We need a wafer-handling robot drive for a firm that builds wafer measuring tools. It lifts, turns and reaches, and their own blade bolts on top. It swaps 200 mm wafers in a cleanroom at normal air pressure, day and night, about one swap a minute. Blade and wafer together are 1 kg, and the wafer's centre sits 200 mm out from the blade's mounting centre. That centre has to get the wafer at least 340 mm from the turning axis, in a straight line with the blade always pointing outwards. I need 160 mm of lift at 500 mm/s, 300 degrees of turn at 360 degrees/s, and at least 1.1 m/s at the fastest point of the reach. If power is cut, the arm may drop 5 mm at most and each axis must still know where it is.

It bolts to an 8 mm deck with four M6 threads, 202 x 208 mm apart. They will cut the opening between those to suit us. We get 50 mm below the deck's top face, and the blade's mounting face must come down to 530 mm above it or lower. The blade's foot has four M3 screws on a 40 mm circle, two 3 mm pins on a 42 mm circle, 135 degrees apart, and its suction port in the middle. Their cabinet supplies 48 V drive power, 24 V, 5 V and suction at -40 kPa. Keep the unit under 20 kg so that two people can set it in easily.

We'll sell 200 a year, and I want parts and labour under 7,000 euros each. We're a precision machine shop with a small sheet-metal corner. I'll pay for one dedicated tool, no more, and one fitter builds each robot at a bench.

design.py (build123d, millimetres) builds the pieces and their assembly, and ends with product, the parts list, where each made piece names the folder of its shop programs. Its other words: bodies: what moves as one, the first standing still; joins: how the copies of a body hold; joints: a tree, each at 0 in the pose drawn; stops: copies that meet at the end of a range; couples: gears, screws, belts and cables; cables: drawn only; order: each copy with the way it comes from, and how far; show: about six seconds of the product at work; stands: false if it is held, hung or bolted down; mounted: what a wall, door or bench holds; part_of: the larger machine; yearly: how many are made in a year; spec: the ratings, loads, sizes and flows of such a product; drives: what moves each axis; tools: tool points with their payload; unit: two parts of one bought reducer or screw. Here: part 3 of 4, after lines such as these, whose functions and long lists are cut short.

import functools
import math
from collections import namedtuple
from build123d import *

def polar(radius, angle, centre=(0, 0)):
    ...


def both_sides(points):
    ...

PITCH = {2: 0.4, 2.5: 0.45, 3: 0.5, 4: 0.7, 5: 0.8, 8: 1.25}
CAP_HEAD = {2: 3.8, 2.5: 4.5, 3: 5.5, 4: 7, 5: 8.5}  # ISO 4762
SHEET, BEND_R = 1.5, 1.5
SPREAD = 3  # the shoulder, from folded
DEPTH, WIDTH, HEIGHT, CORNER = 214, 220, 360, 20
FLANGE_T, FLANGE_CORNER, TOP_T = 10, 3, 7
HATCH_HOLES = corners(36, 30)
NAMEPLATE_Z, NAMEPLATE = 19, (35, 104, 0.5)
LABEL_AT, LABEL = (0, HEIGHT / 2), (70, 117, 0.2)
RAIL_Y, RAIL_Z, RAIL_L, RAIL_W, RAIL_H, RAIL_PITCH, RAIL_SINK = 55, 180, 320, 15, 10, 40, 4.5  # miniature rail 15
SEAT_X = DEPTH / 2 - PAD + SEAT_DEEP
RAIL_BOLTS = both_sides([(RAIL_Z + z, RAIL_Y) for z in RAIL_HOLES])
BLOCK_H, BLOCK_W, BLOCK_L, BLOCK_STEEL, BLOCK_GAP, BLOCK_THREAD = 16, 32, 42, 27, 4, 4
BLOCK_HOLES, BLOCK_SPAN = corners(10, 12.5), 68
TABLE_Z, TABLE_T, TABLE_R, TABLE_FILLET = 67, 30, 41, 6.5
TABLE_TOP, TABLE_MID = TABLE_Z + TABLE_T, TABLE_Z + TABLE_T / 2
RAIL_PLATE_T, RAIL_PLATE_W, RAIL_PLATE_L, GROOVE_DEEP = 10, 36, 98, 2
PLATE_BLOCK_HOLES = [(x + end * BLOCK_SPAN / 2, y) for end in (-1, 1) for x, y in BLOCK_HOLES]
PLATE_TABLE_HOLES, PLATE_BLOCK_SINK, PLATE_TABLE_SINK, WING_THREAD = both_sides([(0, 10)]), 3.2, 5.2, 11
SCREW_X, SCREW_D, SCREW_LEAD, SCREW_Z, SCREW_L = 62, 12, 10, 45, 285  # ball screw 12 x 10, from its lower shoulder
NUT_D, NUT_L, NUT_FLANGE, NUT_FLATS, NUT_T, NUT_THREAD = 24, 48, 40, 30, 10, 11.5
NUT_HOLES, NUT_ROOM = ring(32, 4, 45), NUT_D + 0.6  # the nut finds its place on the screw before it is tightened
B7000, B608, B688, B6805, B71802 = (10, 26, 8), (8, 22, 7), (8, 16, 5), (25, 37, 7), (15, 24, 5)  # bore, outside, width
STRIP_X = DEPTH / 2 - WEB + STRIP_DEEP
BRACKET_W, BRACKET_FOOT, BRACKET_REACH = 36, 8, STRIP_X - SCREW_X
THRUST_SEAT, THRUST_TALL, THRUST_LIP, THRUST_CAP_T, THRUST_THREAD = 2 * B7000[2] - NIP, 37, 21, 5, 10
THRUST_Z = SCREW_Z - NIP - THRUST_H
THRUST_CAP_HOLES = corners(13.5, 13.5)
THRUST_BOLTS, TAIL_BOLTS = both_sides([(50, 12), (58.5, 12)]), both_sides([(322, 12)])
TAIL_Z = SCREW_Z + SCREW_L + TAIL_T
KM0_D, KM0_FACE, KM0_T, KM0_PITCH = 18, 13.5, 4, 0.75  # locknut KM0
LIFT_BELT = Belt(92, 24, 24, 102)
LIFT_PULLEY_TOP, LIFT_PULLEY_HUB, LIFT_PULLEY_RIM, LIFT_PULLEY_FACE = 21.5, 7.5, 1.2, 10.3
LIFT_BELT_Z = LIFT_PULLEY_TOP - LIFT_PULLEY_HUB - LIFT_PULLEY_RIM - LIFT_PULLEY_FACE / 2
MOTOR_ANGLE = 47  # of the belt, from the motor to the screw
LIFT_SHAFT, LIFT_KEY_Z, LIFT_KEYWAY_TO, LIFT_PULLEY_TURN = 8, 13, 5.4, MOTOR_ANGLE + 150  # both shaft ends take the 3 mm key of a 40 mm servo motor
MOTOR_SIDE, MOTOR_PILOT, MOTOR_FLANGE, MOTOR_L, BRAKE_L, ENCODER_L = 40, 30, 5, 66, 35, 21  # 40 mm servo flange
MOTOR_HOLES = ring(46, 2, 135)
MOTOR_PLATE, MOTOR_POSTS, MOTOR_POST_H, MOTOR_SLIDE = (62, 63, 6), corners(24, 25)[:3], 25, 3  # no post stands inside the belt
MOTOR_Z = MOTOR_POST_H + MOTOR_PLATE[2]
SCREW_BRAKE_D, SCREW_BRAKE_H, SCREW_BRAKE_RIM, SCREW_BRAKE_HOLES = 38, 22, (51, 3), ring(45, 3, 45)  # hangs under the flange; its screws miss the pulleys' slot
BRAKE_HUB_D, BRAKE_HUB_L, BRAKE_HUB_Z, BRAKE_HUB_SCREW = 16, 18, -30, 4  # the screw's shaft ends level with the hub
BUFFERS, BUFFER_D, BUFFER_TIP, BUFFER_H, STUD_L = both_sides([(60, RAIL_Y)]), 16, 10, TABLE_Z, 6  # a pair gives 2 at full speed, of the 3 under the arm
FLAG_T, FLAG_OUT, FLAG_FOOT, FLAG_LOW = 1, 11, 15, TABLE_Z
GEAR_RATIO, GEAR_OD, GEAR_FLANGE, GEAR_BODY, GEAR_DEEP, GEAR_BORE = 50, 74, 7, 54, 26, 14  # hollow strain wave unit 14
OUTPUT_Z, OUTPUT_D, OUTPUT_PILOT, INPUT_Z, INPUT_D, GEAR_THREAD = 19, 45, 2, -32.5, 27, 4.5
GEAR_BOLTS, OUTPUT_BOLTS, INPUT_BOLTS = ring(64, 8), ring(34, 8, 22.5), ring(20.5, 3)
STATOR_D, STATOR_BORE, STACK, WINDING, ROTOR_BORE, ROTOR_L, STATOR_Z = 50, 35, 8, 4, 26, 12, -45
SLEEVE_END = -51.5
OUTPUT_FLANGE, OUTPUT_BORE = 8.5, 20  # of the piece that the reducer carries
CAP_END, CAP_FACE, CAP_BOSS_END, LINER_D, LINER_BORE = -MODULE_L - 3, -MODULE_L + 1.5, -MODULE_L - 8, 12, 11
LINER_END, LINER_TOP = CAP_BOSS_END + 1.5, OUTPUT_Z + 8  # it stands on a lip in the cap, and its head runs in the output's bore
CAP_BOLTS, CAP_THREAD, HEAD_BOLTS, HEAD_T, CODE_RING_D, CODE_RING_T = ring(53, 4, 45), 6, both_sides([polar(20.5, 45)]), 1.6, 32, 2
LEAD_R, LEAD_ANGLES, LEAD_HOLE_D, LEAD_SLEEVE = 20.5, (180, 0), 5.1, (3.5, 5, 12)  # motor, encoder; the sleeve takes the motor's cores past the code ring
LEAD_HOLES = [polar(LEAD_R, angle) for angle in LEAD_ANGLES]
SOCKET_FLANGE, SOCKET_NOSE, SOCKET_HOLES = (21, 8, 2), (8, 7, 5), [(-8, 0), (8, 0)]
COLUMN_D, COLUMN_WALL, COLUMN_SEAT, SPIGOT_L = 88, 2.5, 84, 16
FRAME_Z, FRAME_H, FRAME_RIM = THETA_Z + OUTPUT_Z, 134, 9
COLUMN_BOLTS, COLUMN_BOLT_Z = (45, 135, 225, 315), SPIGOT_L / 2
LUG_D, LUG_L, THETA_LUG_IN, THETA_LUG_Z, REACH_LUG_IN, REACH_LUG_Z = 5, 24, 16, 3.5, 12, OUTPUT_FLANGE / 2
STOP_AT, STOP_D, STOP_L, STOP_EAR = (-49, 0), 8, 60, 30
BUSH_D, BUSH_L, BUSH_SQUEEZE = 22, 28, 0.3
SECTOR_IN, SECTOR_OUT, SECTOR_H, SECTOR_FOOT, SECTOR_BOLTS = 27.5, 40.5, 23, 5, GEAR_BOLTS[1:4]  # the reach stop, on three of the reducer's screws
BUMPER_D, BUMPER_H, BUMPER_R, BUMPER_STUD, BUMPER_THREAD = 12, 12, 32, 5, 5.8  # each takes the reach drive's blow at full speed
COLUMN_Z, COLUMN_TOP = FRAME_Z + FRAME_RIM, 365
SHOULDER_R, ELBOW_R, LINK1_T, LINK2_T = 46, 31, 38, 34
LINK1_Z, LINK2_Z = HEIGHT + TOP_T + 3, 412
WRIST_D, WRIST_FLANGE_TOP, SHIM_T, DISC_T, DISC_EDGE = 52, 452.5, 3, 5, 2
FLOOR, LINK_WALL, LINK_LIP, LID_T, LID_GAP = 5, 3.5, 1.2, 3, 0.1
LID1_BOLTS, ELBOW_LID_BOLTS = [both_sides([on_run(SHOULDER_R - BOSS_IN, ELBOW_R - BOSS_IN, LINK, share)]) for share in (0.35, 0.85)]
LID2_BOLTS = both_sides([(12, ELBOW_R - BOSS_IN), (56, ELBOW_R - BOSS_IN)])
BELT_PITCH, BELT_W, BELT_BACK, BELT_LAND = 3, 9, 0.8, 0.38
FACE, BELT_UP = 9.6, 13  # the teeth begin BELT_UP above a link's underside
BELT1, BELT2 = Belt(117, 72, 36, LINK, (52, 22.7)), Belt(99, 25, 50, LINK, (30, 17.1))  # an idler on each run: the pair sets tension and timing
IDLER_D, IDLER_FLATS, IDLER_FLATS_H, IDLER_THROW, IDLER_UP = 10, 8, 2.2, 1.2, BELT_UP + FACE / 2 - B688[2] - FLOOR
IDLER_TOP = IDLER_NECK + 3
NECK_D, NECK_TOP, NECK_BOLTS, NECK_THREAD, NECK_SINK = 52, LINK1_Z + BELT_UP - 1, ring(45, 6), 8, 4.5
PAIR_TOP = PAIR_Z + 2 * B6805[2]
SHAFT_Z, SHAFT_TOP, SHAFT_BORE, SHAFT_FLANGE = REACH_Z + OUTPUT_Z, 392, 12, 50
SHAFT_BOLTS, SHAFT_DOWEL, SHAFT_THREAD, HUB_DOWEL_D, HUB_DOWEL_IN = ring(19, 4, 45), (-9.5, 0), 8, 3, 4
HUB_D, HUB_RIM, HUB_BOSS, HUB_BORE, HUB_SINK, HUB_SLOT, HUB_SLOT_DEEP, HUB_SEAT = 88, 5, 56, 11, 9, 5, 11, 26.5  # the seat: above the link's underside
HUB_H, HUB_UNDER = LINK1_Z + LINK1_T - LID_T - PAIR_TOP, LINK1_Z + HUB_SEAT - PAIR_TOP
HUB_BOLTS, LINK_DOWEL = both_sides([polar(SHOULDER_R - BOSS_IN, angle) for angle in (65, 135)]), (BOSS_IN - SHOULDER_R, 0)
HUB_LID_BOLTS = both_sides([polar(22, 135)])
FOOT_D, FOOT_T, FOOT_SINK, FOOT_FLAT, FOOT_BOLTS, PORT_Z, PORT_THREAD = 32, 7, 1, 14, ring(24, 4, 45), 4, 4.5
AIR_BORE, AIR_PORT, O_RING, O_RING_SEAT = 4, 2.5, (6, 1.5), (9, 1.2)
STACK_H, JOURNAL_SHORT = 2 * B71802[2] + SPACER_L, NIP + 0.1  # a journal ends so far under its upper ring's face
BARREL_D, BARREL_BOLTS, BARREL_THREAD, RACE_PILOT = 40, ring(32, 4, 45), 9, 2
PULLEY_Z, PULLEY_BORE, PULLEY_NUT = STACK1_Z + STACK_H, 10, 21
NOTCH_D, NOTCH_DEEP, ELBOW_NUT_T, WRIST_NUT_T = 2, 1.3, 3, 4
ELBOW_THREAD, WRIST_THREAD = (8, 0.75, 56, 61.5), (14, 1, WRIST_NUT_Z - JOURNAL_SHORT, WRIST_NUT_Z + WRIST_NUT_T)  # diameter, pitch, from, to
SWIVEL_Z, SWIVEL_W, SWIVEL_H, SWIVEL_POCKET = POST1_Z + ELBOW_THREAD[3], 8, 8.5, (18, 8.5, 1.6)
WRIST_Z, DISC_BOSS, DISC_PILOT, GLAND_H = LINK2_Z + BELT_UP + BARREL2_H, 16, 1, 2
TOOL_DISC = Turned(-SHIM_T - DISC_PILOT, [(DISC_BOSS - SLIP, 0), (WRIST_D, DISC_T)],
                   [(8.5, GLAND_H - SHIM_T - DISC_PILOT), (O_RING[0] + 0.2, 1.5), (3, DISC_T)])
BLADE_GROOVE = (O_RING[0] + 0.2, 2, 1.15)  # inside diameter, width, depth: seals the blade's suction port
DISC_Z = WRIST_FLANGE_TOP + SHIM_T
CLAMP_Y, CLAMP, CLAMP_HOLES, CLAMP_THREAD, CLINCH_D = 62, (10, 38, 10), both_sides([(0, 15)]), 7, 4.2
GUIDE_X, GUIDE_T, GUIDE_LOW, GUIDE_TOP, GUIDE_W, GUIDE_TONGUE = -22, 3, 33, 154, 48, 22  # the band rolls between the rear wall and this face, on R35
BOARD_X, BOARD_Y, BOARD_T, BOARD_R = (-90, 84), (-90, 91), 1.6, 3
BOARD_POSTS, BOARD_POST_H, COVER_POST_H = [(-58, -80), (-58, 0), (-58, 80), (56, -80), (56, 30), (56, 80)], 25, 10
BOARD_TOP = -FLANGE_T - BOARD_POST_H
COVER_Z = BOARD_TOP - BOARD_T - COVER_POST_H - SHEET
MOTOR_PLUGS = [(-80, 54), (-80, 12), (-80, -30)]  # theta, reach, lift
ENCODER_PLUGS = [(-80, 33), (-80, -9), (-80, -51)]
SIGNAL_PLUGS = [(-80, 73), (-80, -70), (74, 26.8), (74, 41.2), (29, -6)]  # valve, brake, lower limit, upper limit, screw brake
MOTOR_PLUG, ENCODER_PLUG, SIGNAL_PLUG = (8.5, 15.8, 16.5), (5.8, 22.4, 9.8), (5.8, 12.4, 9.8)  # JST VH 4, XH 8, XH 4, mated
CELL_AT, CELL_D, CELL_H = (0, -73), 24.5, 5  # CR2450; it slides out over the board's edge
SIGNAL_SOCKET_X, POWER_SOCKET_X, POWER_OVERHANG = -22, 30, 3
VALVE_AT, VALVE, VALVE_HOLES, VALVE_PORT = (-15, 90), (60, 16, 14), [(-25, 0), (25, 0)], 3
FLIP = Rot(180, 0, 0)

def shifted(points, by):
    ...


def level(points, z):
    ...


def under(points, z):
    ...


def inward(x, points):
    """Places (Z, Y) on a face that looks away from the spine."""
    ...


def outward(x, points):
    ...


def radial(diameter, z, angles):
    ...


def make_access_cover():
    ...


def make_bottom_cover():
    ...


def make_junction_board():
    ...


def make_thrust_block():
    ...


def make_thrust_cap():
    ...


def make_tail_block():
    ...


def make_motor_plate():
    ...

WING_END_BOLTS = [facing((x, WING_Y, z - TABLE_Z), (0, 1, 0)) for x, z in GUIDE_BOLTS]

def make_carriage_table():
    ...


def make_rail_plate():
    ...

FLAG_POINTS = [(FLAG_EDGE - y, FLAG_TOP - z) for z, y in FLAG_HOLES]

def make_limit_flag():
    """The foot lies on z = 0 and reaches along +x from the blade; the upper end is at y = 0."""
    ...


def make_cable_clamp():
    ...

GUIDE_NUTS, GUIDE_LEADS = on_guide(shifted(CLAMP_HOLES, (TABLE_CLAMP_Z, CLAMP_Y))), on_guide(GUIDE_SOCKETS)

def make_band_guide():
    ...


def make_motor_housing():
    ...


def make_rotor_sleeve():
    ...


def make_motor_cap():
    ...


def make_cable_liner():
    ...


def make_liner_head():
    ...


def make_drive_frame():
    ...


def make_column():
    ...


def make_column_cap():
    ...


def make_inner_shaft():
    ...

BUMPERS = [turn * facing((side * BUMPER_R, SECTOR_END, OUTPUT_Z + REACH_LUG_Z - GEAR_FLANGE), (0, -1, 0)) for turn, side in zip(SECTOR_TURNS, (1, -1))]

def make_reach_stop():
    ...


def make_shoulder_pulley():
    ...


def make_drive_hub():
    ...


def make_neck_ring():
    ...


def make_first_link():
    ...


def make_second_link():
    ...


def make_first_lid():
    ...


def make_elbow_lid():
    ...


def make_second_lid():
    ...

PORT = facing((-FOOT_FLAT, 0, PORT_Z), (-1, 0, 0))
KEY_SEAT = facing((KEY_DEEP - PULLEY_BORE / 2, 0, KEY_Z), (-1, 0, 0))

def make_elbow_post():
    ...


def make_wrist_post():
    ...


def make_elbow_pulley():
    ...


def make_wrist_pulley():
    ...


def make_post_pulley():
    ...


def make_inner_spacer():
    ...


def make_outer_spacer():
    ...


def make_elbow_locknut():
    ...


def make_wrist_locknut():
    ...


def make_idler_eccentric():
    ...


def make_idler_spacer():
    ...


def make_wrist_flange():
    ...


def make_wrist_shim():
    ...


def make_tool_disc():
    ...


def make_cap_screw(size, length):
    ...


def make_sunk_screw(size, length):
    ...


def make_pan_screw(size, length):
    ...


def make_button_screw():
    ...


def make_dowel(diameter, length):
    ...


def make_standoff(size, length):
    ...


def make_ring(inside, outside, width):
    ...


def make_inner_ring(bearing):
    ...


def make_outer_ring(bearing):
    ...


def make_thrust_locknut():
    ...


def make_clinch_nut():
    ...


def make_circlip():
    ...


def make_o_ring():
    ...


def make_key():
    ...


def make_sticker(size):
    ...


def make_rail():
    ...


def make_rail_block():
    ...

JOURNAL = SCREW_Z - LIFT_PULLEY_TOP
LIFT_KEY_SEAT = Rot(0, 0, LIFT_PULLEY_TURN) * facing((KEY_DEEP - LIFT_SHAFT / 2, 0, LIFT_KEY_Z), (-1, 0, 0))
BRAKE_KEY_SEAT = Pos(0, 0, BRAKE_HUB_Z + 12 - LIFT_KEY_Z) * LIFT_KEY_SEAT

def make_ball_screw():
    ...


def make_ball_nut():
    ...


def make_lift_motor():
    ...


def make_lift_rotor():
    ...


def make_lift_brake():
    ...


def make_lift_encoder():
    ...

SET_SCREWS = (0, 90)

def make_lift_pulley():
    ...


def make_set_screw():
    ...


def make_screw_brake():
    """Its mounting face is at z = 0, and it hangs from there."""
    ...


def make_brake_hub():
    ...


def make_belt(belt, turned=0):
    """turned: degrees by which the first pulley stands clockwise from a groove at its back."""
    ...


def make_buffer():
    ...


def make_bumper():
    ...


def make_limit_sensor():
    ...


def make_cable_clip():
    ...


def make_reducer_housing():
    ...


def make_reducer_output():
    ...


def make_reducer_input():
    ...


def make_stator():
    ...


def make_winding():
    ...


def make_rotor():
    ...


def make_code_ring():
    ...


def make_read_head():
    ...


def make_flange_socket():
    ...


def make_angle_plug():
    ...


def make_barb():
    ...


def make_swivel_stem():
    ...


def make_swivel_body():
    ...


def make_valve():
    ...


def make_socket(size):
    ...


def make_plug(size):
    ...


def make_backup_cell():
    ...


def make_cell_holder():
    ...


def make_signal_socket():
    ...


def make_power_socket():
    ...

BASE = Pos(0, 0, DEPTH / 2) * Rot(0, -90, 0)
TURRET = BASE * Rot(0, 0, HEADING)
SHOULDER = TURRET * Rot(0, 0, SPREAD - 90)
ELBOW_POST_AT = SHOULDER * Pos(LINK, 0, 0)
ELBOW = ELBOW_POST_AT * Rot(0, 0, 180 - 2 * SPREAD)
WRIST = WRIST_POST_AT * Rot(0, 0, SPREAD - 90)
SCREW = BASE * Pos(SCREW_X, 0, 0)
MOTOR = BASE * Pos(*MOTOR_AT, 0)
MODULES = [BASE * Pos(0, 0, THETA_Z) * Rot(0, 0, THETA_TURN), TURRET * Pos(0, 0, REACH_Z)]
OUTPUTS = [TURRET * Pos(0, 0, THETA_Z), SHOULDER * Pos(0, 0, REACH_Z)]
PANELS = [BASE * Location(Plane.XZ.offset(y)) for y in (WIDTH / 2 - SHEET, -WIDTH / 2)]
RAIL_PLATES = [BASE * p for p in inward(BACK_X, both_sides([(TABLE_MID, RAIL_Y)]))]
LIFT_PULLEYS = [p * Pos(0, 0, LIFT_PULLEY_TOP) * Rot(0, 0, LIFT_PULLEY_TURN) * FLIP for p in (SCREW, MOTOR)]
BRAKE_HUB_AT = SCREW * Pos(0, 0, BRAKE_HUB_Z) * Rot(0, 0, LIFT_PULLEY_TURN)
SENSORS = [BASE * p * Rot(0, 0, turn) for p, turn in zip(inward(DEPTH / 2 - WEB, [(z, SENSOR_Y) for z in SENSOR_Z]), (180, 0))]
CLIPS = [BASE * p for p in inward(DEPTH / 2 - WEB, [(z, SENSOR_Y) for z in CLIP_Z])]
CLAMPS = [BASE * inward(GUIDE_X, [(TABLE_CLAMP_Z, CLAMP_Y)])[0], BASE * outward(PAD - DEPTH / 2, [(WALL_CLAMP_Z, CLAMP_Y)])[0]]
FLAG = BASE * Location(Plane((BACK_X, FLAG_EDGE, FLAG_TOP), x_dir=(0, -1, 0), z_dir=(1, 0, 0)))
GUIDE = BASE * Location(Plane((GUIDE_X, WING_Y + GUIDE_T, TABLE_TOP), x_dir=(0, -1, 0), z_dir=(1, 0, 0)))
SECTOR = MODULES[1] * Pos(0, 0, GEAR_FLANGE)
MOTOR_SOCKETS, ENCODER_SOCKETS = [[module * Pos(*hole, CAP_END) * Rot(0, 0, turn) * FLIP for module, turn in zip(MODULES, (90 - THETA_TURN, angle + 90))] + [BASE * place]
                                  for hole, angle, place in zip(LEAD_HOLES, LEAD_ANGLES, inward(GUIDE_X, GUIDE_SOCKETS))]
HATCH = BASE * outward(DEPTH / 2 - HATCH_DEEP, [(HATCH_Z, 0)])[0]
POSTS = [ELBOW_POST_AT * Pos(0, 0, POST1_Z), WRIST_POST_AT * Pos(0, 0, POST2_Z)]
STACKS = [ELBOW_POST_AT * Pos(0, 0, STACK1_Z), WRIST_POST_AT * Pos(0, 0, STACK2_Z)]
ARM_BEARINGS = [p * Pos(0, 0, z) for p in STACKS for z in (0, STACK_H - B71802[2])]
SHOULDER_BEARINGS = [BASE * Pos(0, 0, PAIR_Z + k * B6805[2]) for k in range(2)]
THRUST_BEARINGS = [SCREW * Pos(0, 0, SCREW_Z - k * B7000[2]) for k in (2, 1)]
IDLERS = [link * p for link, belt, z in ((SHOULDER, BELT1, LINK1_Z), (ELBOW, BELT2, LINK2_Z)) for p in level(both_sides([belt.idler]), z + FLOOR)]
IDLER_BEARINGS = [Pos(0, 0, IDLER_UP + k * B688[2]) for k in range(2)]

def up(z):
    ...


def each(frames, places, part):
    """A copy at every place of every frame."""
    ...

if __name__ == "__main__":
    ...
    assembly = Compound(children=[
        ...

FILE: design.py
        PANELS[0] * Pos(*LABEL_AT, SHEET) * make_sticker(LABEL),  # Hazard label-1
        BASE * outward(DEPTH / 2, [(NAMEPLATE_Z, 0)])[0] * make_sticker(NAMEPLATE),  # Nameplate-1
        HATCH * make_access_cover(),  # Access cover-1
        *each(HATCH, level(HATCH_HOLES, SHEET), make_pan_screw(3, 6)),  # Access screw
        BASE * up(COVER_Z) * make_bottom_cover(),  # Bottom cover-1
        *each(BASE, under(BOARD_POSTS, COVER_Z), make_pan_screw(3, 6)),  # Cover screw

        *each(BASE, inward(SEAT_X, both_sides([(RAIL_Z, RAIL_Y)])), make_rail()),  # Rail
        *each(BASE, inward(SEAT_X - RAIL_H + RAIL_SINK, RAIL_BOLTS), make_cap_screw(3, 10)),  # Rail screw
        *each(RAIL_PLATES, [Pos(end * BLOCK_SPAN / 2, 0, -BLOCK_H) for end in (-1, 1)], make_rail_block()),  # Rail block
        SCREW * up(THRUST_Z) * make_thrust_block(),  # Thrust block-1
        SCREW * up(TAIL_Z) * make_tail_block(),  # Tail block-1
        *each(BASE, inward(STRIP_X - BRACKET_FOOT, THRUST_BOLTS + TAIL_BOLTS), make_cap_screw(3, 14)),  # Bracket screw
        *each(THRUST_BEARINGS, [Pos()], make_inner_ring(B7000)),  # Thrust inner ring
        *each(THRUST_BEARINGS, [Pos()], make_outer_ring(B7000)),  # Thrust outer ring
        SCREW * up(SCREW_Z) * make_thrust_cap(),  # Thrust cap-1
        *each(SCREW, level(THRUST_CAP_HOLES, SCREW_Z + THRUST_CAP_T), make_cap_screw(3, 14)),  # Thrust cap screw
        SCREW * up(SCREW_Z) * make_ball_screw(),  # Ball screw-1
        SCREW * up(TABLE_TOP) * make_ball_nut(),  # Ball nut-1
        *each(SCREW, level(NUT_HOLES, TABLE_TOP + NUT_T), make_cap_screw(4, 20)),  # Nut screw
        SCREW * up(SCREW_Z - 2 * B7000[2]) * FLIP * make_thrust_locknut(),  # Thrust locknut-1
        SCREW * up(SCREW_Z + SCREW_L) * make_inner_ring(B608),  # Tail inner ring-1
        SCREW * up(SCREW_Z + SCREW_L) * make_outer_ring(B608),  # Tail outer ring-1
        SCREW * up(SCREW_Z + SCREW_L + B608[2]) * make_circlip(),  # Circlip-1
        *each(LIFT_PULLEYS, [Pos()], make_lift_pulley()),  # Lift pulley
        *each(LIFT_PULLEYS, radial(16, LIFT_PULLEY_HUB / 2, SET_SCREWS), make_set_screw()),  # Set screw
        BRAKE_HUB_AT * make_brake_hub(),  # Brake hub-1
        *each(BRAKE_HUB_AT, radial(BRAKE_HUB_D, BRAKE_HUB_SCREW, SET_SCREWS), make_set_screw()),  # Set screw
        SCREW * up(-FLANGE_T) * make_screw_brake(),  # Screw brake-1
        *each(SCREW, under(SCREW_BRAKE_HOLES, -FLANGE_T - SCREW_BRAKE_RIM[1]), make_cap_screw(3, 10)),  # Brake screw
        MOTOR * up(LIFT_BELT_Z) * Rot(0, 0, MOTOR_ANGLE) * make_belt(LIFT_BELT),  # Lift belt-1
        *each(MOTOR, level(MOTOR_POSTS, 0), make_standoff(4, MOTOR_POST_H)),  # Motor standoff
        MOTOR * up(MOTOR_POST_H) * make_motor_plate(),  # Motor plate-1
        *each(MOTOR, level(MOTOR_POSTS, MOTOR_Z), make_cap_screw(4, 12)),  # Plate screw
        MOTOR * up(MOTOR_Z) * make_lift_motor(),  # Lift motor-1
        MOTOR * up(MOTOR_Z) * make_lift_rotor(),  # Lift rotor-1
        MOTOR * up(MOTOR_Z + MOTOR_L) * make_lift_brake(),  # Lift brake-1
        MOTOR * up(MOTOR_Z + MOTOR_L + BRAKE_L) * make_lift_encoder(),  # Lift encoder-1
        *each(MOTOR, level(MOTOR_HOLES, MOTOR_Z + MOTOR_FLANGE), make_cap_screw(4, 10)),  # Motor screw
        *each(BASE, level(BUFFERS, 0) + under(BUFFERS, HEIGHT), make_buffer()),  # Buffer
        *each(SENSORS, [Pos()], make_limit_sensor()),  # Limit sensor
        *each(CLIPS, [Pos()], make_cable_clip()),  # Cable clip
        *each(SENSORS + CLIPS, [up(2)], make_cap_screw(3, 8)),  # Sensor screw

        BASE * up(TABLE_Z) * make_carriage_table(),  # Carriage table-1
        *each(RAIL_PLATES, [Pos()], make_rail_plate()),  # Rail plate
        *each(RAIL_PLATES, under(PLATE_TABLE_HOLES, PLATE_TABLE_SINK), make_cap_screw(5, 12)),  # Table screw
        *each(RAIL_PLATES, level(PLATE_BLOCK_HOLES, RAIL_PLATE_T - PLATE_BLOCK_SINK), make_cap_screw(3, 10)),  # Block screw
        FLAG * make_limit_flag(),  # Limit flag-1
        *each(FLAG, level(FLAG_POINTS, FLAG_T), make_cap_screw(3, 6)),  # Flag screw
        BASE * Pos(*STOP_AT, TABLE_TOP - BUSH_L) * make_ring(STOP_D - BUSH_SQUEEZE, BUSH_D + BUSH_SQUEEZE, BUSH_L),  # Stop bush-1
        BASE * Pos(*STOP_AT, TABLE_TOP - BUSH_L + 1) * make_dowel(STOP_D, STOP_L),  # Theta stop-1
        GUIDE * make_band_guide(),  # Band guide-1
        *each(GUIDE, level(GUIDE_NUTS, GUIDE_T), make_clinch_nut()),  # Clinch nut
        *each(BASE * Pos(0, GUIDE_T, TABLE_Z), WING_END_BOLTS, make_cap_screw(4, 10)),  # Guide screw
        *each(CLAMPS, [Pos()], make_cable_clamp()),  # Cable clamp
        *each(CLAMPS, level(CLAMP_HOLES, CLAMP[2]), make_cap_screw(3, 16)),  # Clamp screw

        *each(MODULES, [Pos()], make_motor_housing()),  # Motor housing
        *each(MODULES, [up(STATOR_Z)], make_stator()),  # Stator
        *each(MODULES, [up(STATOR_Z) * FLIP, up(STATOR_Z + STACK)], make_winding()),  # Winding
        *each(MODULES, [up(STATOR_Z + (STACK - ROTOR_L) / 2)], make_rotor()),  # Rotor
        *each(MODULES, [Pos()], make_rotor_sleeve()),  # Rotor sleeve
        *each(MODULES, [up(SLEEVE_END)], make_code_ring()),  # Encoder ring
        *each(MODULES, under(INPUT_BOLTS, SLEEVE_END - CODE_RING_T), make_cap_screw(3, 25)),  # Rotor screw
        *each(MODULES, [Pos()], make_motor_cap()),  # Motor cap
        *each(MODULES, under(CAP_BOLTS, CAP_END), make_cap_screw(2.5, 8)),  # Motor cap screw
        *each(MODULES, [up(CAP_FACE)], make_read_head()),  # Encoder head
        *each(MODULES, level(HEAD_BOLTS, CAP_FACE + HEAD_T), make_cap_screw(2, 6)),  # Encoder screw
        *each(MODULES, [Pos()], make_cable_liner()),  # Cable liner
        *each(MODULES, [up(LINER_TOP)], make_liner_head()),  # Liner head
        *each(MODULES, level(LEAD_HOLES[:1], CAP_END), make_ring(*LEAD_SLEEVE)),  # Lead sleeve
        *each(MOTOR_SOCKETS, [Pos()], make_flange_socket()),  # Phase socket
        *each(MOTOR_SOCKETS, [Pos()], make_angle_plug()),  # Phase plug
        *each(ENCODER_SOCKETS, [Pos()], make_flange_socket()),  # Feedback socket
        *each(ENCODER_SOCKETS, [Pos()], make_angle_plug()),  # Feedback plug
        *each([s for pair in zip(MOTOR_SOCKETS, ENCODER_SOCKETS) for s in pair], level(SOCKET_HOLES, SOCKET_FLANGE[2]), make_cap_screw(2, 6)),  # Socket screw
        *each(MODULES, [Pos()], make_reducer_housing()),  # Reducer housing
        *each(MODULES, [Pos()], make_reducer_input()),  # Reducer input
        *each(OUTPUTS, [Pos()], make_reducer_output()),  # Reducer output
        *each(MODULES[0], level(GEAR_BOLTS, GEAR_FLANGE), make_cap_screw(3, 20)),  # Reducer screw
        *each(MODULES[1], level([p for p in GEAR_BOLTS if p not in SECTOR_BOLTS], GEAR_FLANGE), make_cap_screw(3, 20)),  # Reducer screw
        *each(OUTPUTS, level(OUTPUT_BOLTS, OUTPUT_Z + OUTPUT_FLANGE), make_cap_screw(3, 12)),  # Output screw
        SECTOR * make_reach_stop(),  # Reach stop-1
        *each(SECTOR, BUMPERS, make_bumper()),  # Bumper
        *each(SECTOR, level(SECTOR_BOLTS, SECTOR_FOOT), make_cap_screw(3, 25)),  # Stop screw

        TURRET * up(FRAME_Z) * make_drive_frame(),  # Drive frame-1
        TURRET * radial(COLUMN_D - 2 * THETA_LUG_IN, FRAME_Z + THETA_LUG_Z, [0])[0] * make_dowel(LUG_D, LUG_L),  # Theta lug-1
        TURRET * up(COLUMN_Z) * make_column(),  # Column-1
        *each(TURRET, radial(COLUMN_D, COLUMN_Z + COLUMN_BOLT_Z, COLUMN_BOLTS), make_button_screw()),  # Column screw
        TURRET * up(COLUMN_TOP) * make_column_cap(),  # Column cap-1
        *each(SHOULDER_BEARINGS, [Pos()], make_inner_ring(B6805)),  # Shoulder inner ring
        *each(SHOULDER_BEARINGS, [Pos()], make_outer_ring(B6805)),  # Shoulder outer ring
        TURRET * up(NECK_TOP) * make_shoulder_pulley(),  # Shoulder pulley-1
        *each(TURRET, level(NECK_BOLTS, NECK_TOP + 1 + FACE - NECK_SINK), make_cap_screw(3, 12)),  # Pulley screw
        SHOULDER * up(SHAFT_Z) * make_inner_shaft(),  # Inner shaft-1
        SHOULDER * radial(SHAFT_FLANGE - 2 * REACH_LUG_IN, SHAFT_Z + REACH_LUG_Z, [0])[0] * make_dowel(LUG_D, LUG_L),  # Reach lug-1
        *each(SHOULDER * up(-HUB_DOWEL_IN), [Pos(*SHAFT_DOWEL, SHAFT_TOP), Pos(*LINK_DOWEL, LINK1_Z + HUB_SEAT)], make_dowel(HUB_DOWEL_D, 8)),  # Hub dowel
        SHOULDER * up(PAIR_TOP) * make_drive_hub(),  # Drive hub-1
        *each(SHOULDER, level(SHAFT_BOLTS, PAIR_TOP + HUB_H - HUB_SINK), make_cap_screw(3, 10)),  # Shaft screw

        SHOULDER * up(LINK1_Z) * make_first_link(),  # First link-1
        SHOULDER * up(LINK1_Z) * make_neck_ring(),  # Neck ring-1
        *each(SHOULDER, level(HUB_BOLTS, LINK1_Z + HUB_SEAT + HUB_RIM), make_cap_screw(3, 12)),  # Hub screw
        SHOULDER * up(LINK1_Z + LINK1_T - LID_T) * make_first_lid(),  # First lid-1
        SHOULDER * up(LINK1_Z + LINK1_T - LID_T) * make_elbow_lid(),  # Elbow lid-1

        *each(SHOULDER, level(LID1_BOLTS + HUB_LID_BOLTS + ELBOW_LID_BOLTS, LINK1_Z + LINK1_T), make_sunk_screw(3, 8)),  # First lid screw
        SHOULDER * up(LINK1_Z + BELT_UP + FACE / 2) * make_belt(BELT1, SPREAD),  # First belt-1
        POSTS[0] * make_elbow_post(),  # Elbow post-1
        POSTS[1] * make_wrist_post(),  # Wrist post-1
        *each(POSTS, under(FOOT_BOLTS, FOOT_SINK - FLOOR), make_sunk_screw(3, 10)),  # Post screw
        *each(POSTS, [up(O_RING_SEAT[1] / 2)], make_o_ring()),  # Post O-ring
        *each(POSTS, [PORT], make_barb()),  # Barb
        *each(IDLERS, [Pos()], make_idler_eccentric()),  # Idler eccentric
        *each(IDLERS, [Pos()], make_idler_spacer()),  # Idler spacer
        *each(IDLERS, IDLER_BEARINGS, make_inner_ring(B688)),  # Idler inner ring
        *each(IDLERS, IDLER_BEARINGS, make_outer_ring(B688)),  # Idler outer ring
        *each(IDLERS, [Pos(IDLER_THROW, 0, IDLER_TOP)], make_cap_screw(3, 25)),  # Idler screw
        *each(ARM_BEARINGS, [Pos()], make_inner_ring(B71802)),  # Arm inner ring
        *each(ARM_BEARINGS, [Pos()], make_outer_ring(B71802)),  # Arm outer ring
        *each(STACKS, [up(B71802[2])], make_inner_spacer()),  # Inner spacer
        *each(STACKS, [up(B71802[2])], make_outer_spacer()),  # Outer spacer
        ELBOW * up(LINK1_Z + BELT_UP) * make_elbow_pulley(),  # Elbow pulley-1
        *each([POSTS[0] * KEY_SEAT, SCREW * LIFT_KEY_SEAT, MOTOR * LIFT_KEY_SEAT, SCREW * BRAKE_KEY_SEAT], [Pos()], make_key()),  # Key
        ELBOW_POST_AT * up(PULLEY_Z) * make_post_pulley(),  # Post pulley-1
        ELBOW_POST_AT * up(PULLEY_Z + PULLEY_NUT) * make_elbow_locknut(),  # Elbow locknut-1
        ELBOW_POST_AT * up(SWIVEL_Z) * make_swivel_stem(),  # Swivel stem-1
        ELBOW * up(SWIVEL_Z) * make_swivel_body(),  # Swivel body-1

        ELBOW * up(LINK2_Z) * make_second_link(),  # Second link-1
        *each(ELBOW, level(BARREL_BOLTS, LINK2_Z + FLOOR), make_cap_screw(3, 16)),  # Elbow screw
        ELBOW * up(LINK2_Z + LINK2_T - LID_T) * make_second_lid(),  # Second lid-1
        *each(ELBOW, level(LID2_BOLTS, LINK2_Z + LINK2_T), make_sunk_screw(3, 8)),  # Second lid screw
        ELBOW * up(LINK2_Z + BELT_UP + FACE / 2) * make_belt(BELT2, -2 * SPREAD),  # Second belt-1
        WRIST * up(LINK2_Z + BELT_UP) * make_wrist_pulley(),  # Wrist pulley-1
        STACKS[1] * up(STACK_H) * make_wrist_locknut(),  # Wrist locknut-1
        WRIST * up(WRIST_Z) * make_wrist_flange(),  # Wrist flange-1
        WRIST * up(WRIST_FLANGE_TOP) * make_wrist_shim(),  # Wrist shim-1
        WRIST * up(DISC_Z + TOOL_DISC.start + GLAND_H / 2) * make_o_ring(),  # Wrist O-ring-1
        WRIST * up(DISC_Z) * make_tool_disc(),  # Tool disc-1
        *each(WRIST, level(BARREL_BOLTS, DISC_Z + DISC_T), make_sunk_screw(3, 25)),  # Disc screw
        WRIST * up(DISC_Z + DISC_T - BLADE_GROOVE[2] + O_RING[1] / 2) * make_o_ring(),  # Blade O-ring-1

        *each(BASE, under(BOARD_POSTS, -FLANGE_T), make_standoff(3, BOARD_POST_H)),  # Board standoff
        BASE * up(BOARD_TOP - BOARD_T) * make_junction_board(),  # Junction board-1
        *each(BASE, under(BOARD_POSTS, BOARD_TOP - BOARD_T), make_standoff(3, COVER_POST_H)),  # Cover standoff
        *each(BASE, level(MOTOR_PLUGS, BOARD_TOP), make_socket(MOTOR_PLUG)),  # Motor header
        *each(BASE, level(MOTOR_PLUGS, BOARD_TOP), make_plug(MOTOR_PLUG)),  # Motor plug
        *each(BASE, level(ENCODER_PLUGS, BOARD_TOP), make_socket(ENCODER_PLUG)),  # Encoder header
        *each(BASE, level(ENCODER_PLUGS, BOARD_TOP), make_plug(ENCODER_PLUG)),  # Encoder plug
        *each(BASE, level(SIGNAL_PLUGS, BOARD_TOP), make_socket(SIGNAL_PLUG)),  # Signal header
        *each(BASE, level(SIGNAL_PLUGS, BOARD_TOP), make_plug(SIGNAL_PLUG)),  # Signal plug
        BASE * Pos(SIGNAL_SOCKET_X, BOARD_Y[1], BOARD_TOP) * make_signal_socket(),  # Signal socket-1
        BASE * Pos(POWER_SOCKET_X, BOARD_Y[1], BOARD_TOP) * make_power_socket(),  # Power socket-1
        BASE * Pos(*CELL_AT, BOARD_TOP) * make_cell_holder(),  # Cell holder-1
        BASE * Pos(*CELL_AT, BOARD_TOP) * make_backup_cell(),  # Backup cell-1
        BASE * Pos(*VALVE_AT, 0) * make_valve(),  # Suction valve-1
        *each(BASE, level(shifted(VALVE_HOLES, VALVE_AT), VALVE[2]), make_cap_screw(3, 20)),  # Valve screw
    ])


# ---- Product
def point(frame, x=0, y=0, z=0):
    return [round(v, 3) for v in (frame * Pos(x, y, z)).position]


def way(frame, x, y, z):
    return [round(v, 5) for v in ((frame * Pos(x, y, z)).position - frame.position).normalized()]


ABOVE, BELOW = way(BASE, 0, 0, 1), way(BASE, 0, 0, -1)
SPINE_SIDE, REAR_SIDE, NEAR_SIDE, FAR_SIDE = way(BASE, 1, 0, 0), way(BASE, -1, 0, 0), way(BASE, 0, -1, 0), way(BASE, 0, 1, 0)


def copies(name, last=1, first=1):
    return [f"{name}-{k}" for k in range(first, last + 1)]


def of(name, module, count=1):
    """The copies that belong to the first (0) or second (1) of two like joints."""
    return copies(name, (module + 1) * count, module * count + 1)


def one(*names, k=1):
    return [f"{name}-{k}" for name in names]


def made(name, material, finish, **more):
    return {name: {"folder": name.lower().replace(" ", "_"), "material": material, "finish": finish, **more}}


def bought(name, what, material, finish, grams, **more):
    return {name: {"bought": what, "material": material, "finish": finish, "grams": grams, **more}}


def standard(what, *names):
    return {name: {"bought": what, "finish": "stainless steel"} for name in names}


def thread(male, size, start, end, pitch=None):
    return {"male": male, "d": size, "pitch": pitch or PITCH[size], "from": list(start), "to": list(end)}


def tapped(points, size, start, end):
    return [thread(False, size, (x, y, start), (x, y, end)) for x, y in points]


def axial(male, size, start, end, pitch=None):
    return thread(male, size, (0, 0, start), (0, 0, end), pitch)


def standoff(name, size, length):
    return bought(name, f"male-female hexagon standoff M{size} x {length} + {2 * size}, {CAP_HEAD[size]} across flats, brass", "brass", "brass",
                  round(0.025 * size * size * length, 1), threads=[axial(True, size, -1.5 * PITCH[size], -2 * size), axial(False, size, length, length - 2 * size)])


def connector(name, what):
    return bought(f"{name} header", what, "PA6", "white plastic", 1.2) | bought(f"{name} plug", what, "PA6", "white plastic", 0.8)


def angle_connector(name, what):
    return bought(f"{name} socket", what, "PBT-GF30", "black plastic", 1.5) | bought(f"{name} plug", what, "PBT-GF30", "black plastic", 3)


AL, PROFILE, AL_SHEET, FREE_STAINLESS = "aluminium 6061-T6", "aluminium 6063-T6", "aluminium 5052-H32", "stainless steel 303"
SATIN, HARD, BRIGHT = "anodised aluminium", "grey anodised aluminium", "stainless steel"
RAIL_UNIT = f"profile rail and two carriages miniature 15, standard, {RAIL_L} long, 4.61 kN"
SCREW_UNIT = f"ball screw and nut {SCREW_D} x {SCREW_LEAD}, thread {SCREW_L} long, keyed end 51.5 long, 3.8 kN"
SERVO = "servo motor 48 V 100 W, 0.32 N m, 3000 rpm, 40 mm flange, with 24 V 0.32 N m spring brake and 17 bit battery-backed absolute encoder, keyed shaft"
SCREW_BRAKE_UNIT = f"spring brake 24 V 0.3 A, 0.32 N m, {SCREW_BRAKE_D} x {SCREW_BRAKE_H}, with keyed hub, bore {LIFT_SHAFT}"
REDUCER = "strain wave reducer, hollow unit 14, 50 to 1, 5.4 N m, bore 14, with crossed roller bearing and output pilot"
FRAMELESS = "frameless torque motor 50 x 8, bore 26, 0.25 N m, 48 V 3.4 A"
ARM_PAIR = "angular contact ball bearing 71802 AC, 15 x 24 x 5, matched back to back with light preload"
CELL_UNIT = "lithium coin cell CR2450, 3 V, 0.6 Ah, in a slide-in holder"
SWIVEL_UNIT = "rotary suction elbow M3, barb for 4 mm tube"

pieces = (
    made("Base flange", AL, SATIN) | made("Top plate", AL, SATIN) | made("Spine wall", PROFILE, SATIN) | made("Rear wall", PROFILE, SATIN)
    | made("Side panel", AL_SHEET, SATIN) | made("Access cover", AL_SHEET, SATIN) | made("Bottom cover", AL_SHEET, SATIN)
    | made("Column seal", "PTFE", "white plastic") | made("Seal retainer", AL_SHEET, SATIN) | made("Junction board", "FR4", "green")
    | made("Thrust block", AL, SATIN) | made("Thrust cap", "stainless steel 304", BRIGHT) | made("Tail block", AL, SATIN) | made("Motor plate", AL, SATIN)
    | made("Carriage table", AL, SATIN) | made("Rail plate", AL, SATIN) | made("Limit flag", "stainless steel 304", BRIGHT)
    | made("Cable clamp", "acetal (POM)", "black plastic")
    | made("Motor housing", AL, "black anodised aluminium") | made("Motor cap", AL, "black anodised aluminium")
    | made("Rotor sleeve", FREE_STAINLESS, BRIGHT) | made("Cable liner", "stainless steel 304", BRIGHT)
    | made("Drive frame", AL, SATIN) | made("Column", "stainless steel 304", "polished stainless steel") | made("Column cap", AL, SATIN)
    | made("Inner shaft", FREE_STAINLESS, BRIGHT) | made("Drive hub", AL, SATIN)
    | made("First link", AL, SATIN) | made("First lid", AL, SATIN) | made("Second link", AL, SATIN) | made("Second lid", AL, SATIN)
    | made("Shoulder pulley", AL, HARD) | made("Elbow pulley", AL, HARD) | made("Post pulley", AL, HARD) | made("Wrist pulley", AL, HARD)
    | made("Elbow post", FREE_STAINLESS, BRIGHT, threads=[axial(True, ELBOW_THREAD[0], *ELBOW_THREAD[2:], ELBOW_THREAD[1])])
    | made("Wrist post", FREE_STAINLESS, BRIGHT, threads=[axial(True, WRIST_THREAD[0], *WRIST_THREAD[2:], WRIST_THREAD[1])])
    | made("Elbow locknut", FREE_STAINLESS, BRIGHT, threads=[axial(False, ELBOW_THREAD[0], 0, ELBOW_NUT_T, ELBOW_THREAD[1])])
    | made("Wrist locknut", FREE_STAINLESS, BRIGHT, threads=[axial(False, WRIST_THREAD[0], 0, WRIST_NUT_T, WRIST_THREAD[1])])
    | made("Inner spacer", FREE_STAINLESS, BRIGHT) | made("Outer spacer", FREE_STAINLESS, BRIGHT)
    | made("Idler eccentric", FREE_STAINLESS, BRIGHT) | made("Idler spacer", FREE_STAINLESS, BRIGHT)
    | made("Wrist flange", AL, "polished aluminium") | made("Wrist shim", AL, "black anodised aluminium") | made("Tool disc", AL, "polished aluminium")
    | made("Band guide", AL_SHEET, SATIN) | made("Reach stop", AL, SATIN) | made("Elbow lid", AL, SATIN)
    | made("Liner head", "acetal (POM)", "white plastic") | made("Neck ring", "acetal (POM)", "black plastic")

    | bought("Hazard label", "self-adhesive hazard label 117 x 70", "PET", "white plastic", 2)
    | bought("Nameplate", "self-adhesive aluminium nameplate 104 x 35", "aluminium", "aluminium", 5)
    | bought("Rail", RAIL_UNIT, "bearing steel", "ground steel", 340)
    | bought("Rail block", RAIL_UNIT, "bearing steel", "ground steel", 59, threads=tapped(BLOCK_HOLES, 3, BLOCK_H, BLOCK_H - BLOCK_THREAD))
    | bought("Ball screw", SCREW_UNIT, "bearing steel", "bright steel", 273,
             threads=[axial(True, SCREW_D, 0, SCREW_L, SCREW_LEAD), axial(True, B7000[0], -JOURNAL, 1 - 2 * B7000[2], KM0_PITCH)])
    | bought("Ball nut", SCREW_UNIT, "bearing steel", "grey steel", 150, threads=[axial(False, SCREW_D, NUT_T - NUT_L, NUT_T, SCREW_LEAD)])
    | bought("Thrust inner ring", "angular contact ball bearing 7000, 10 x 26 x 8, paired", "bearing steel", "bright steel", 6)
    | bought("Thrust outer ring", "angular contact ball bearing 7000, 10 x 26 x 8, paired", "bearing steel", "bright steel", 13)
    | bought("Arm inner ring", ARM_PAIR, "bearing steel", "bright steel", 2.5) | bought("Arm outer ring", ARM_PAIR, "bearing steel", "bright steel", 4.5)
    | bought("Thrust locknut", "bearing locknut KM0, M10x0.75, 18 wide, 4 thick", "steel", "blackened steel", 4, threads=[axial(False, B7000[0], 0, KM0_T, KM0_PITCH)])
    | bought("Theta stop", f"hardened dowel pin {STOP_D} m6 x {STOP_L}, steel, ISO 8734", "hardened steel, 60 HRC", "ground steel", 23.6)
    | {name: {"bought": f"hardened dowel pin {LUG_D} m6 x {LUG_L}, steel, ISO 8734", "material": "hardened steel, 60 HRC", "finish": "ground steel", "grams": 3.7}
       for name in ("Theta lug", "Reach lug")}
    | bought("Stop bush", f"urethane spring bush {STOP_D} x {BUSH_D} x {BUSH_L}, 85 Shore A", "urethane rubber", "red rubber", 11)
    | bought("Bumper", f"urethane bumper {BUMPER_D} x {BUMPER_H}, 90 Shore A, M3 stud", "urethane on a steel stud", "black plastic", 2, threads=[axial(True, 3, 0, -BUMPER_STUD)])
    | bought("Circlip", "shaft circlip DIN 471 8 x 0.8", "spring steel", "blackened steel", 0.2, flexible=True)
    | bought("Key", "parallel key DIN 6885 A 3 x 3 x 10", "stainless steel", BRIGHT, 0.7)
    | bought("Lift motor", SERVO, "aluminium, steel and copper", "black paint", 320) | bought("Lift rotor", SERVO, "steel and magnets", "bright steel", 120)
    | bought("Lift brake", SERVO, "steel", "dark grey paint", 200) | bought("Lift encoder", SERVO, "PBT-GF30", "black plastic", 50)
    | bought("Screw brake", SCREW_BRAKE_UNIT, "steel and copper", "dark grey paint", 140)
    | bought("Brake hub", SCREW_BRAKE_UNIT, "steel", "bright steel", 20,
             threads=[thread(False, 4, (*polar(4, a), BRAKE_HUB_SCREW), (*polar(8, a), BRAKE_HUB_SCREW)) for a in SET_SCREWS])
    | bought("Lift pulley", "timing pulley 3GT, 24 teeth, 9 mm belt, bore 8 with keyway", "aluminium 6061", "aluminium", 14,
             threads=[thread(False, 4, (*polar(4, a), LIFT_PULLEY_HUB / 2), (*polar(8, a), LIFT_PULLEY_HUB / 2)) for a in SET_SCREWS])
    | {name: {"bought": f"timing belt 3GT, pitch 3 mm, 9 wide, endless, {belt.teeth * BELT_PITCH} long, {belt.teeth} teeth", "material": "rubber",
              "finish": "black rubber", "grams": round(0.07 * belt.teeth, 1), "flexible": True}
       for name, belt in (("Lift belt", LIFT_BELT), ("First belt", BELT1), ("Second belt", BELT2))}
    | bought("Buffer", f"stop bolt {BUFFER_H} long with urethane tip {BUFFER_D} x {BUFFER_TIP}, 90 Shore A, M4 stud", "aluminium with a urethane tip", "black plastic", 18,
             threads=[axial(True, 4, 0, -STUD_L)])
    | bought("Limit sensor", "slot photo sensor 24 V 15 mA, 5 mm gap", "PBT-GF30", "black plastic", 3)
    | bought("Cable clip", "nylon clip for two 3 mm leads, M3", "PA6", "white plastic", 0.5)
    | bought("Lead sleeve", "insulating sleeve, bore 3.5, outside 5, 12 long, glass epoxy", "glass epoxy", "white plastic", 0.2)
    | angle_connector("Phase", "servo connector, flange socket and latching angle plug with cable grip, 4 poles, 9 A")
    | angle_connector("Feedback", "servo connector, flange socket and latching angle plug with cable grip, 9 poles, 1 A")
    | bought("Cell holder", CELL_UNIT, "phosphor bronze", "nickel", 1.1) | bought("Backup cell", CELL_UNIT, "nickel steel can with filling", "steel", 6.3)
    | bought("Reducer housing", REDUCER, "alloy steel", "grey steel", 483)
    | bought("Reducer output", REDUCER, "bearing steel", "bright steel", 142, threads=tapped(OUTPUT_BOLTS, 3, OUTPUT_Z, OUTPUT_Z - GEAR_THREAD))
    | bought("Reducer input", REDUCER, "alloy steel", "bright steel", 74, threads=tapped(INPUT_BOLTS, 3, INPUT_Z, INPUT_Z + GEAR_THREAD))
    | bought("Stator", FRAMELESS, "laminated silicon steel", "steel", 40) | bought("Winding", FRAMELESS, "copper, potted", "copper", 21.5)  # the stator's two coil ends
    | bought("Rotor", FRAMELESS, "steel ring with neodymium magnets", "nickel", 32.5)
    | bought("Encoder ring", f"magnetic code ring {CODE_RING_D} x {GEAR_BORE}, absolute 17 bit", "stainless steel", "blackened steel", 11)
    | bought("Encoder head", "encoder read head 5 V 0.13 A, BiSS-C, with a turn counter that runs on 3 V 10 uA", "FR4", "green", 3)
    | bought("Barb", "barb fitting M3 for 4 mm tube, with gasket", "brass", "nickel", 0.6, threads=[axial(True, 3, 0, -3)])
    | bought("Swivel stem", SWIVEL_UNIT, "stainless steel", BRIGHT, 1, threads=[axial(True, 3, 0, -3)]) | bought("Swivel body", SWIVEL_UNIT, "brass", "nickel", 3)
    | bought("Suction valve", "vacuum solenoid valve 3/2, 24 V 1.5 W, with filter, pressure switch and base gasket", "PBT-GF30", "light grey plastic", 55)
    | standoff("Motor standoff", 4, MOTOR_POST_H) | standoff("Board standoff", 3, BOARD_POST_H) | standoff("Cover standoff", 3, COVER_POST_H)
    | connector("Motor", "wire-to-board connector JST VH, 4 poles, 10 A") | connector("Encoder", "wire-to-board connector JST XH, 8 poles, 3 A")
    | connector("Signal", "wire-to-board connector JST XH, 4 poles, 3 A")
    | bought("Signal socket", "D-sub connector 25 poles, right-angled, 3 A", "steel and PBT", "nickel", 14)
    | bought("Power socket", "Mini-Fit connector 12 poles, right-angled, 8 A", "PA6", "white plastic", 6)

    | standard("BEARING 608", "Tail inner ring", "Tail outer ring") | standard("BEARING 6805", "Shoulder inner ring", "Shoulder outer ring")
    | standard("BEARING 688", "Idler inner ring", "Idler outer ring")
    | {name: {"bought": "ORING 6x1.5", "material": "rubber FKM"} for name in ("Post O-ring", "Wrist O-ring", "Blade O-ring")}
    | standard("ISO2338 4x10", "Wall dowel") | standard("ISO2338 3x8", "Hub dowel") | standard("CLINCH M3", "Clinch nut")
    | standard("ISO4762 M2x6", "Encoder screw", "Socket screw") | standard("ISO4762 M2.5x8", "Motor cap screw")
    | standard("ISO4762 M3x6", "Flag screw", "Seal screw") | standard("ISO4762 M3x8", "Sensor screw")
    | standard("ISO4762 M3x10", "Rail screw", "Block screw", "Shaft screw", "Brake screw") | standard("ISO4762 M3x12", "Pulley screw", "Output screw", "Hub screw")
    | standard("ISO4762 M3x14", "Bracket screw", "Thrust cap screw") | standard("ISO4762 M3x16", "Clamp screw", "Elbow screw")
    | standard("ISO4762 M3x20", "Reducer screw", "Valve screw") | standard("ISO4762 M3x25", "Rotor screw", "Idler screw", "Stop screw")
    | standard("ISO4762 M4x10", "Motor screw", "Guide screw") | standard("ISO4762 M4x12", "Top screw", "Plate screw") | standard("ISO4762 M4x16", "Flange screw")
    | standard("ISO4762 M4x20", "Nut screw") | standard("ISO4762 M5x12", "Table screw")
    | standard("ISO10642 M3x8", "First lid screw", "Second lid screw") | standard("ISO10642 M3x10", "Post screw") | standard("ISO10642 M3x25", "Disc screw")
    | standard("ISO7045 M3x6", "Access screw", "Cover screw") | standard("ISO7045 M4x8", "Panel screw")
    | standard("ISO7380 M4x8", "Column screw") | standard("ISO4026 M4x4", "Set screw")
)


REDUCER_SCREWS = [copies("Reducer screw", 8), copies("Reducer screw", 16 - len(SECTOR_BOLTS), 9)]


def sockets(m):
    return one("Phase socket", "Feedback socket", k=m + 1)


def angle_plugs(m):
    return one("Phase plug", "Feedback plug", k=m + 1)


def connectors(m):
    return sockets(m) + angle_plugs(m) + of("Socket screw", m, 4)


def module_fixed(m):
    return (one("Motor housing", "Stator", "Motor cap", "Encoder head", "Cable liner", "Liner head", "Lead sleeve", "Reducer housing", k=m + 1)
            + of("Winding", m, 2) + of("Motor cap screw", m, 4) + of("Encoder screw", m, 2) + REDUCER_SCREWS[m] + connectors(m))


def module_rotor(m):
    return one("Rotor", "Rotor sleeve", "Encoder ring", "Reducer input", k=m + 1) + of("Rotor screw", m, 3)


def module_output(m):
    return of("Reducer output", m) + of("Output screw", m, 8)


def post_side(m):
    return (one("Post O-ring", "Barb", "Inner spacer", k=m + 1) + of("Post screw", m, 4) + of("Arm inner ring", m, 2)
            + of("Idler eccentric", m, 2) + of("Idler spacer", m, 2) + of("Idler screw", m, 2) + of("Idler inner ring", m, 4))


def pulley_side(m):
    return of("Outer spacer", m) + of("Arm outer ring", m, 2)


bodies = {
    "frame": one("Base flange"),
    "lift screw": one("Ball screw", "Thrust locknut", "Tail inner ring", "Circlip", "Lift pulley", "Brake hub") + ["Key-2", "Key-4"] + copies("Thrust inner ring", 2)
                  + of("Set screw", 0, 2) + of("Set screw", 2, 2),
    "lift rotor": ["Lift rotor-1", "Lift pulley-2", "Key-3"] + of("Set screw", 1, 2),
    "carriage": one("Carriage table", "Ball nut", "Limit flag", "Theta stop", "Stop bush", "Band guide", "Cable clamp") + copies("Rail plate", 2) + copies("Rail block", 4)
                + copies("Table screw", 4) + copies("Block screw", 16) + copies("Nut screw", 4) + copies("Flag screw", 2) + of("Clamp screw", 0, 2)
                + copies("Clinch nut", 2) + copies("Guide screw", 2) + connectors(2) + module_fixed(0),
    "theta rotor": module_rotor(0),
    "column": one("Drive frame", "Theta lug", "Column", "Column cap", "Shoulder pulley", "Reach stop") + copies("Column screw", 4) + copies("Pulley screw", 6)
              + copies("Bumper", 2) + copies("Stop screw", 3) + copies("Shoulder outer ring", 2) + module_output(0) + module_fixed(1),
    "reach rotor": module_rotor(1),
    "first link": one("First link", "First lid", "Elbow lid", "Neck ring", "Inner shaft", "Reach lug", "Drive hub", "First belt")
                  + one("Elbow post", "Key", "Post pulley", "Elbow locknut", "Swivel stem") + copies("Hub dowel", 2)
                  + copies("Shoulder inner ring", 2) + copies("Shaft screw", 4) + copies("Hub screw", 4) + copies("First lid screw", 6)
                  + module_output(1) + post_side(0),
    "second link": one("Second link", "Second lid", "Elbow pulley", "Second belt", "Wrist post", "Wrist locknut", "Swivel body")
                   + copies("Elbow screw", 4) + copies("Second lid screw", 4) + pulley_side(0) + post_side(1),
    "wrist": one("Wrist pulley", "Wrist flange", "Wrist shim", "Wrist O-ring", "Tool disc", "Blade O-ring") + copies("Disc screw", 4) + pulley_side(1),
    **{f"idler {k + 1}": of("Idler outer ring", k, 2) for k in range(4)},
}


def hinge(name, on, moves, frame, z, **more):
    return {"name": name, "type": "hinge", "on": on, "moves": moves, "at": point(frame, z=z), "axis": ABOVE, **more}


def put(names, side=ABOVE, travel=40):
    return {"put": [names] if isinstance(names, str) else names, "from": side, "travel": travel}


def singly(names, side=ABOVE, travel=40):
    return [put(name, side, travel) for name in names]


def wound(name):
    return {"put": [name], "in_place": "wound"}


def socket_steps(m, side):
    return [put(sockets(m), side, 15), put(of("Socket screw", m, 4), side, 15)]


def module_steps(m):
    """The stator in its housing, then the reducer with the rotor, lowered into their seat."""
    k, name = m + 1, ("theta", "reach")[m]
    return [
        {"group": f"{name} cap", "steps": [{"put": of("Motor cap", m)}, put(of("Lead sleeve", m), travel=20), put(of("Encoder head", m)), put(of("Encoder screw", m, 2)),
                                           put(of("Cable liner", m), travel=20)]},
        {"group": f"{name} motor", "steps": [{"put": of("Motor housing", m)}, put(of("Stator", m) + of("Winding", m, 2), travel=60),
                                             put(f"@{name} cap", BELOW, 100), put(of("Motor cap screw", m, 4), BELOW),
                                             *socket_steps(m, BELOW), put(angle_plugs(m), BELOW, 15)]},
        {"group": f"{name} gear", "steps": [{"put": one("Reducer housing", "Reducer output", "Reducer input", k=k)},
                                            *singly(one("Rotor sleeve", "Rotor", "Encoder ring", k=k), BELOW), put(of("Rotor screw", m, 3), BELOW)]},
        put(f"@{name} motor", travel=90), put(f"@{name} gear", travel=100), put(REDUCER_SCREWS[m]), put(of("Liner head", m), travel=15),
    ]


def link_steps(m, name, pin, frame, *more):
    """A link with its post, built on the bench."""
    return [
        {"group": f"{name} post", "steps": [{"put": [pin]}, put(of("Barb", m), way(frame, -1, 0, 0), 15), put(of("Post O-ring", m), BELOW, 10)]},
        {"group": name, "steps": [{"put": one(name.capitalize())}, put(f"@{name} post"), put(of("Post screw", m, 4), BELOW), *more]},
    ]


def bearing_steps(m):
    return [put(one("Arm inner ring", "Arm outer ring", k=2 * m + 1), travel=60), *singly(of("Inner spacer", m) + of("Outer spacer", m), travel=60),
            put(one("Arm inner ring", "Arm outer ring", k=2 * m + 2), travel=60)]


def idler_steps(k):
    """An idler goes in beside its slack belt, is turned against it by its flats, and is clamped."""
    bearings = [put(one("Idler inner ring", "Idler outer ring", k=j), BELOW, 25) for j in (2 * k, 2 * k - 1)]
    return [{"group": f"idler {k}", "steps": [{"put": one("Idler eccentric", k=k)}, *bearings, put(one("Idler spacer", k=k), BELOW, 15)]},
            put(f"@idler {k}"), put(one("Idler screw", k=k))]


def plugs(name, count):
    # only the headers are soldered: each plug comes on its lead, through a window of the flange (the screw brake's from below it), and is plugged in last
    return [put(one(f"{name} header", f"{name} plug", k=k), travel=20) for k in range(1, count + 1)]


# Screws, set screws and locknuts get thread locker, and the cables are laid before their clamps are tightened
order = [
    {"put": one("Spine wall")},
    put(copies("Wall dowel", 2), BELOW, 15), put(copies("Wall dowel", 4, 3), travel=15),
    put(copies("Rail", 2), REAR_SIDE), put(copies("Rail screw", 16), REAR_SIDE), put(copies("Rail block", 4), travel=350),
    put("Thrust block-1", REAR_SIDE, 70), put(copies("Bracket screw", 4), REAR_SIDE),
    put(one("Thrust inner ring", "Thrust outer ring")), put(one("Thrust inner ring", "Thrust outer ring", k=2)),
    put("Thrust cap-1"), put(copies("Thrust cap screw", 4)),
    put(copies("Limit sensor", 2) + copies("Cable clip", 2), REAR_SIDE), put(copies("Sensor screw", 4), REAR_SIDE),
    {"group": "carriage", "steps": [{"put": one("Carriage table")}, *singly(one("Stop bush", "Theta stop")), put(copies("Rail plate", 2), SPINE_SIDE),
                                    put(copies("Table screw", 4), SPINE_SIDE), put("Limit flag-1", SPINE_SIDE), put(copies("Flag screw", 2), SPINE_SIDE)]},
    put("@carriage", REAR_SIDE, 60), put(copies("Block screw", 16), REAR_SIDE, 15),
    put(one("Ball screw", "Ball nut"), travel=405), put(copies("Nut screw", 4)), put("Thrust locknut-1", BELOW, 70),
    put("Tail block-1"), put(copies("Bracket screw", 6, 5), REAR_SIDE), put(one("Tail inner ring", "Tail outer ring")), put("Circlip-1"),
    put("Key-2", way(LIFT_PULLEYS[0], -1, 0, 0), 10),
    {"group": "flange", "steps": [{"put": one("Base flange")}, put(copies("Buffer", 2) + copies("Motor standoff", 3) + one("Suction valve")),
                                  put(copies("Valve screw", 2))]},
    put("@flange", BELOW), put(copies("Flange screw", 4), BELOW),
    {"group": "lift drive", "steps": [{"put": one("Motor plate")}, put(one("Lift motor", "Lift rotor", "Lift brake", "Lift encoder")), put(copies("Motor screw", 2), travel=130),
                                      put("Key-3", way(LIFT_PULLEYS[1], -1, 0, 0), 10)]},
    put("@lift drive", travel=60),
    {"group": "lift belt", "steps": [{"put": copies("Lift pulley", 2)}, wound("Lift belt-1")]},  # looped over the two loose pulleys on the bench
    put("@lift belt", BELOW, 60),
    *[put(f"Set screw-{2 * m + k + 1}", way(pulley, *polar(1, a), 0), 8) for m, pulley in enumerate(LIFT_PULLEYS) for k, a in enumerate(SET_SCREWS)],
    put(copies("Plate screw", 3)),
    put("Key-4", way(LIFT_PULLEYS[0], -1, 0, 0), 10), put("Brake hub-1", BELOW),
    *[put(f"Set screw-{k + 5}", way(BRAKE_HUB_AT, *polar(1, a), 0), 8) for k, a in enumerate(SET_SCREWS)],
    put("Screw brake-1", BELOW), put(copies("Brake screw", 3), BELOW),
    *module_steps(0),
    {"group": "band guide", "steps": [{"put": one("Band guide")}, put(copies("Clinch nut", 2), SPINE_SIDE, 10), *socket_steps(2, REAR_SIDE)]},
    put("@band guide", REAR_SIDE, 30), put(copies("Guide screw", 2), FAR_SIDE, 15),
    put(angle_plugs(2) + ["Cable clamp-1"], REAR_SIDE, 15), put(of("Clamp screw", 0, 2), REAR_SIDE, 20),
    {"group": "drive frame", "steps": [{"put": one("Drive frame")}, put("Theta lug-1", way(TURRET, 1, 0, 0), 20)]},
    put("@drive frame"), put(of("Output screw", 0, 8), travel=150),
    *module_steps(1),
    {"group": "inner shaft", "steps": [{"put": one("Inner shaft")}, put("Reach lug-1", way(SHOULDER, 1, 0, 0), 15), put("Hub dowel-1", travel=10)]},
    put("@inner shaft"), put(of("Output screw", 1, 8)),
    {"group": "reach stop", "steps": [{"put": one("Reach stop")}, *[put(f"Bumper-{k + 1}", way(SECTOR * place, 0, 0, 1), 10) for k, place in enumerate(BUMPERS)]]},
    put("@reach stop"), put(copies("Stop screw", 3)),
    {"group": "column", "steps": [{"put": one("Column")}, put("Column cap-1")]},
    put("@column", travel=280), *[put(f"Column screw-{k + 1}", way(TURRET, *polar(1, a), 0), 9) for k, a in enumerate(COLUMN_BOLTS)],
    put(one("Shoulder inner ring", "Shoulder outer ring")), put(one("Shoulder inner ring", "Shoulder outer ring", k=2)),
    {"group": "rear wall", "steps": [{"put": one("Rear wall")}, put(copies("Wall dowel", 6, 5), BELOW, 15), put(copies("Wall dowel", 8, 7), travel=15),
                                     put("Cable clamp-2", SPINE_SIDE), put(of("Clamp screw", 1, 2), SPINE_SIDE)]},
    put("@rear wall"), put(copies("Flange screw", 8, 5), BELOW),
    {"group": "top", "steps": [{"put": one("Top plate")}, put(copies("Buffer", 4, 3), BELOW), *singly(one("Column seal", "Seal retainer"), BELOW), put(copies("Seal screw", 3), BELOW)]},
    put("@top", travel=100), put(copies("Top screw", 8)),
    *link_steps(0, "first link", "Elbow post-1", SHOULDER, put("Neck ring-1", BELOW, 20), put("Hub dowel-2")),
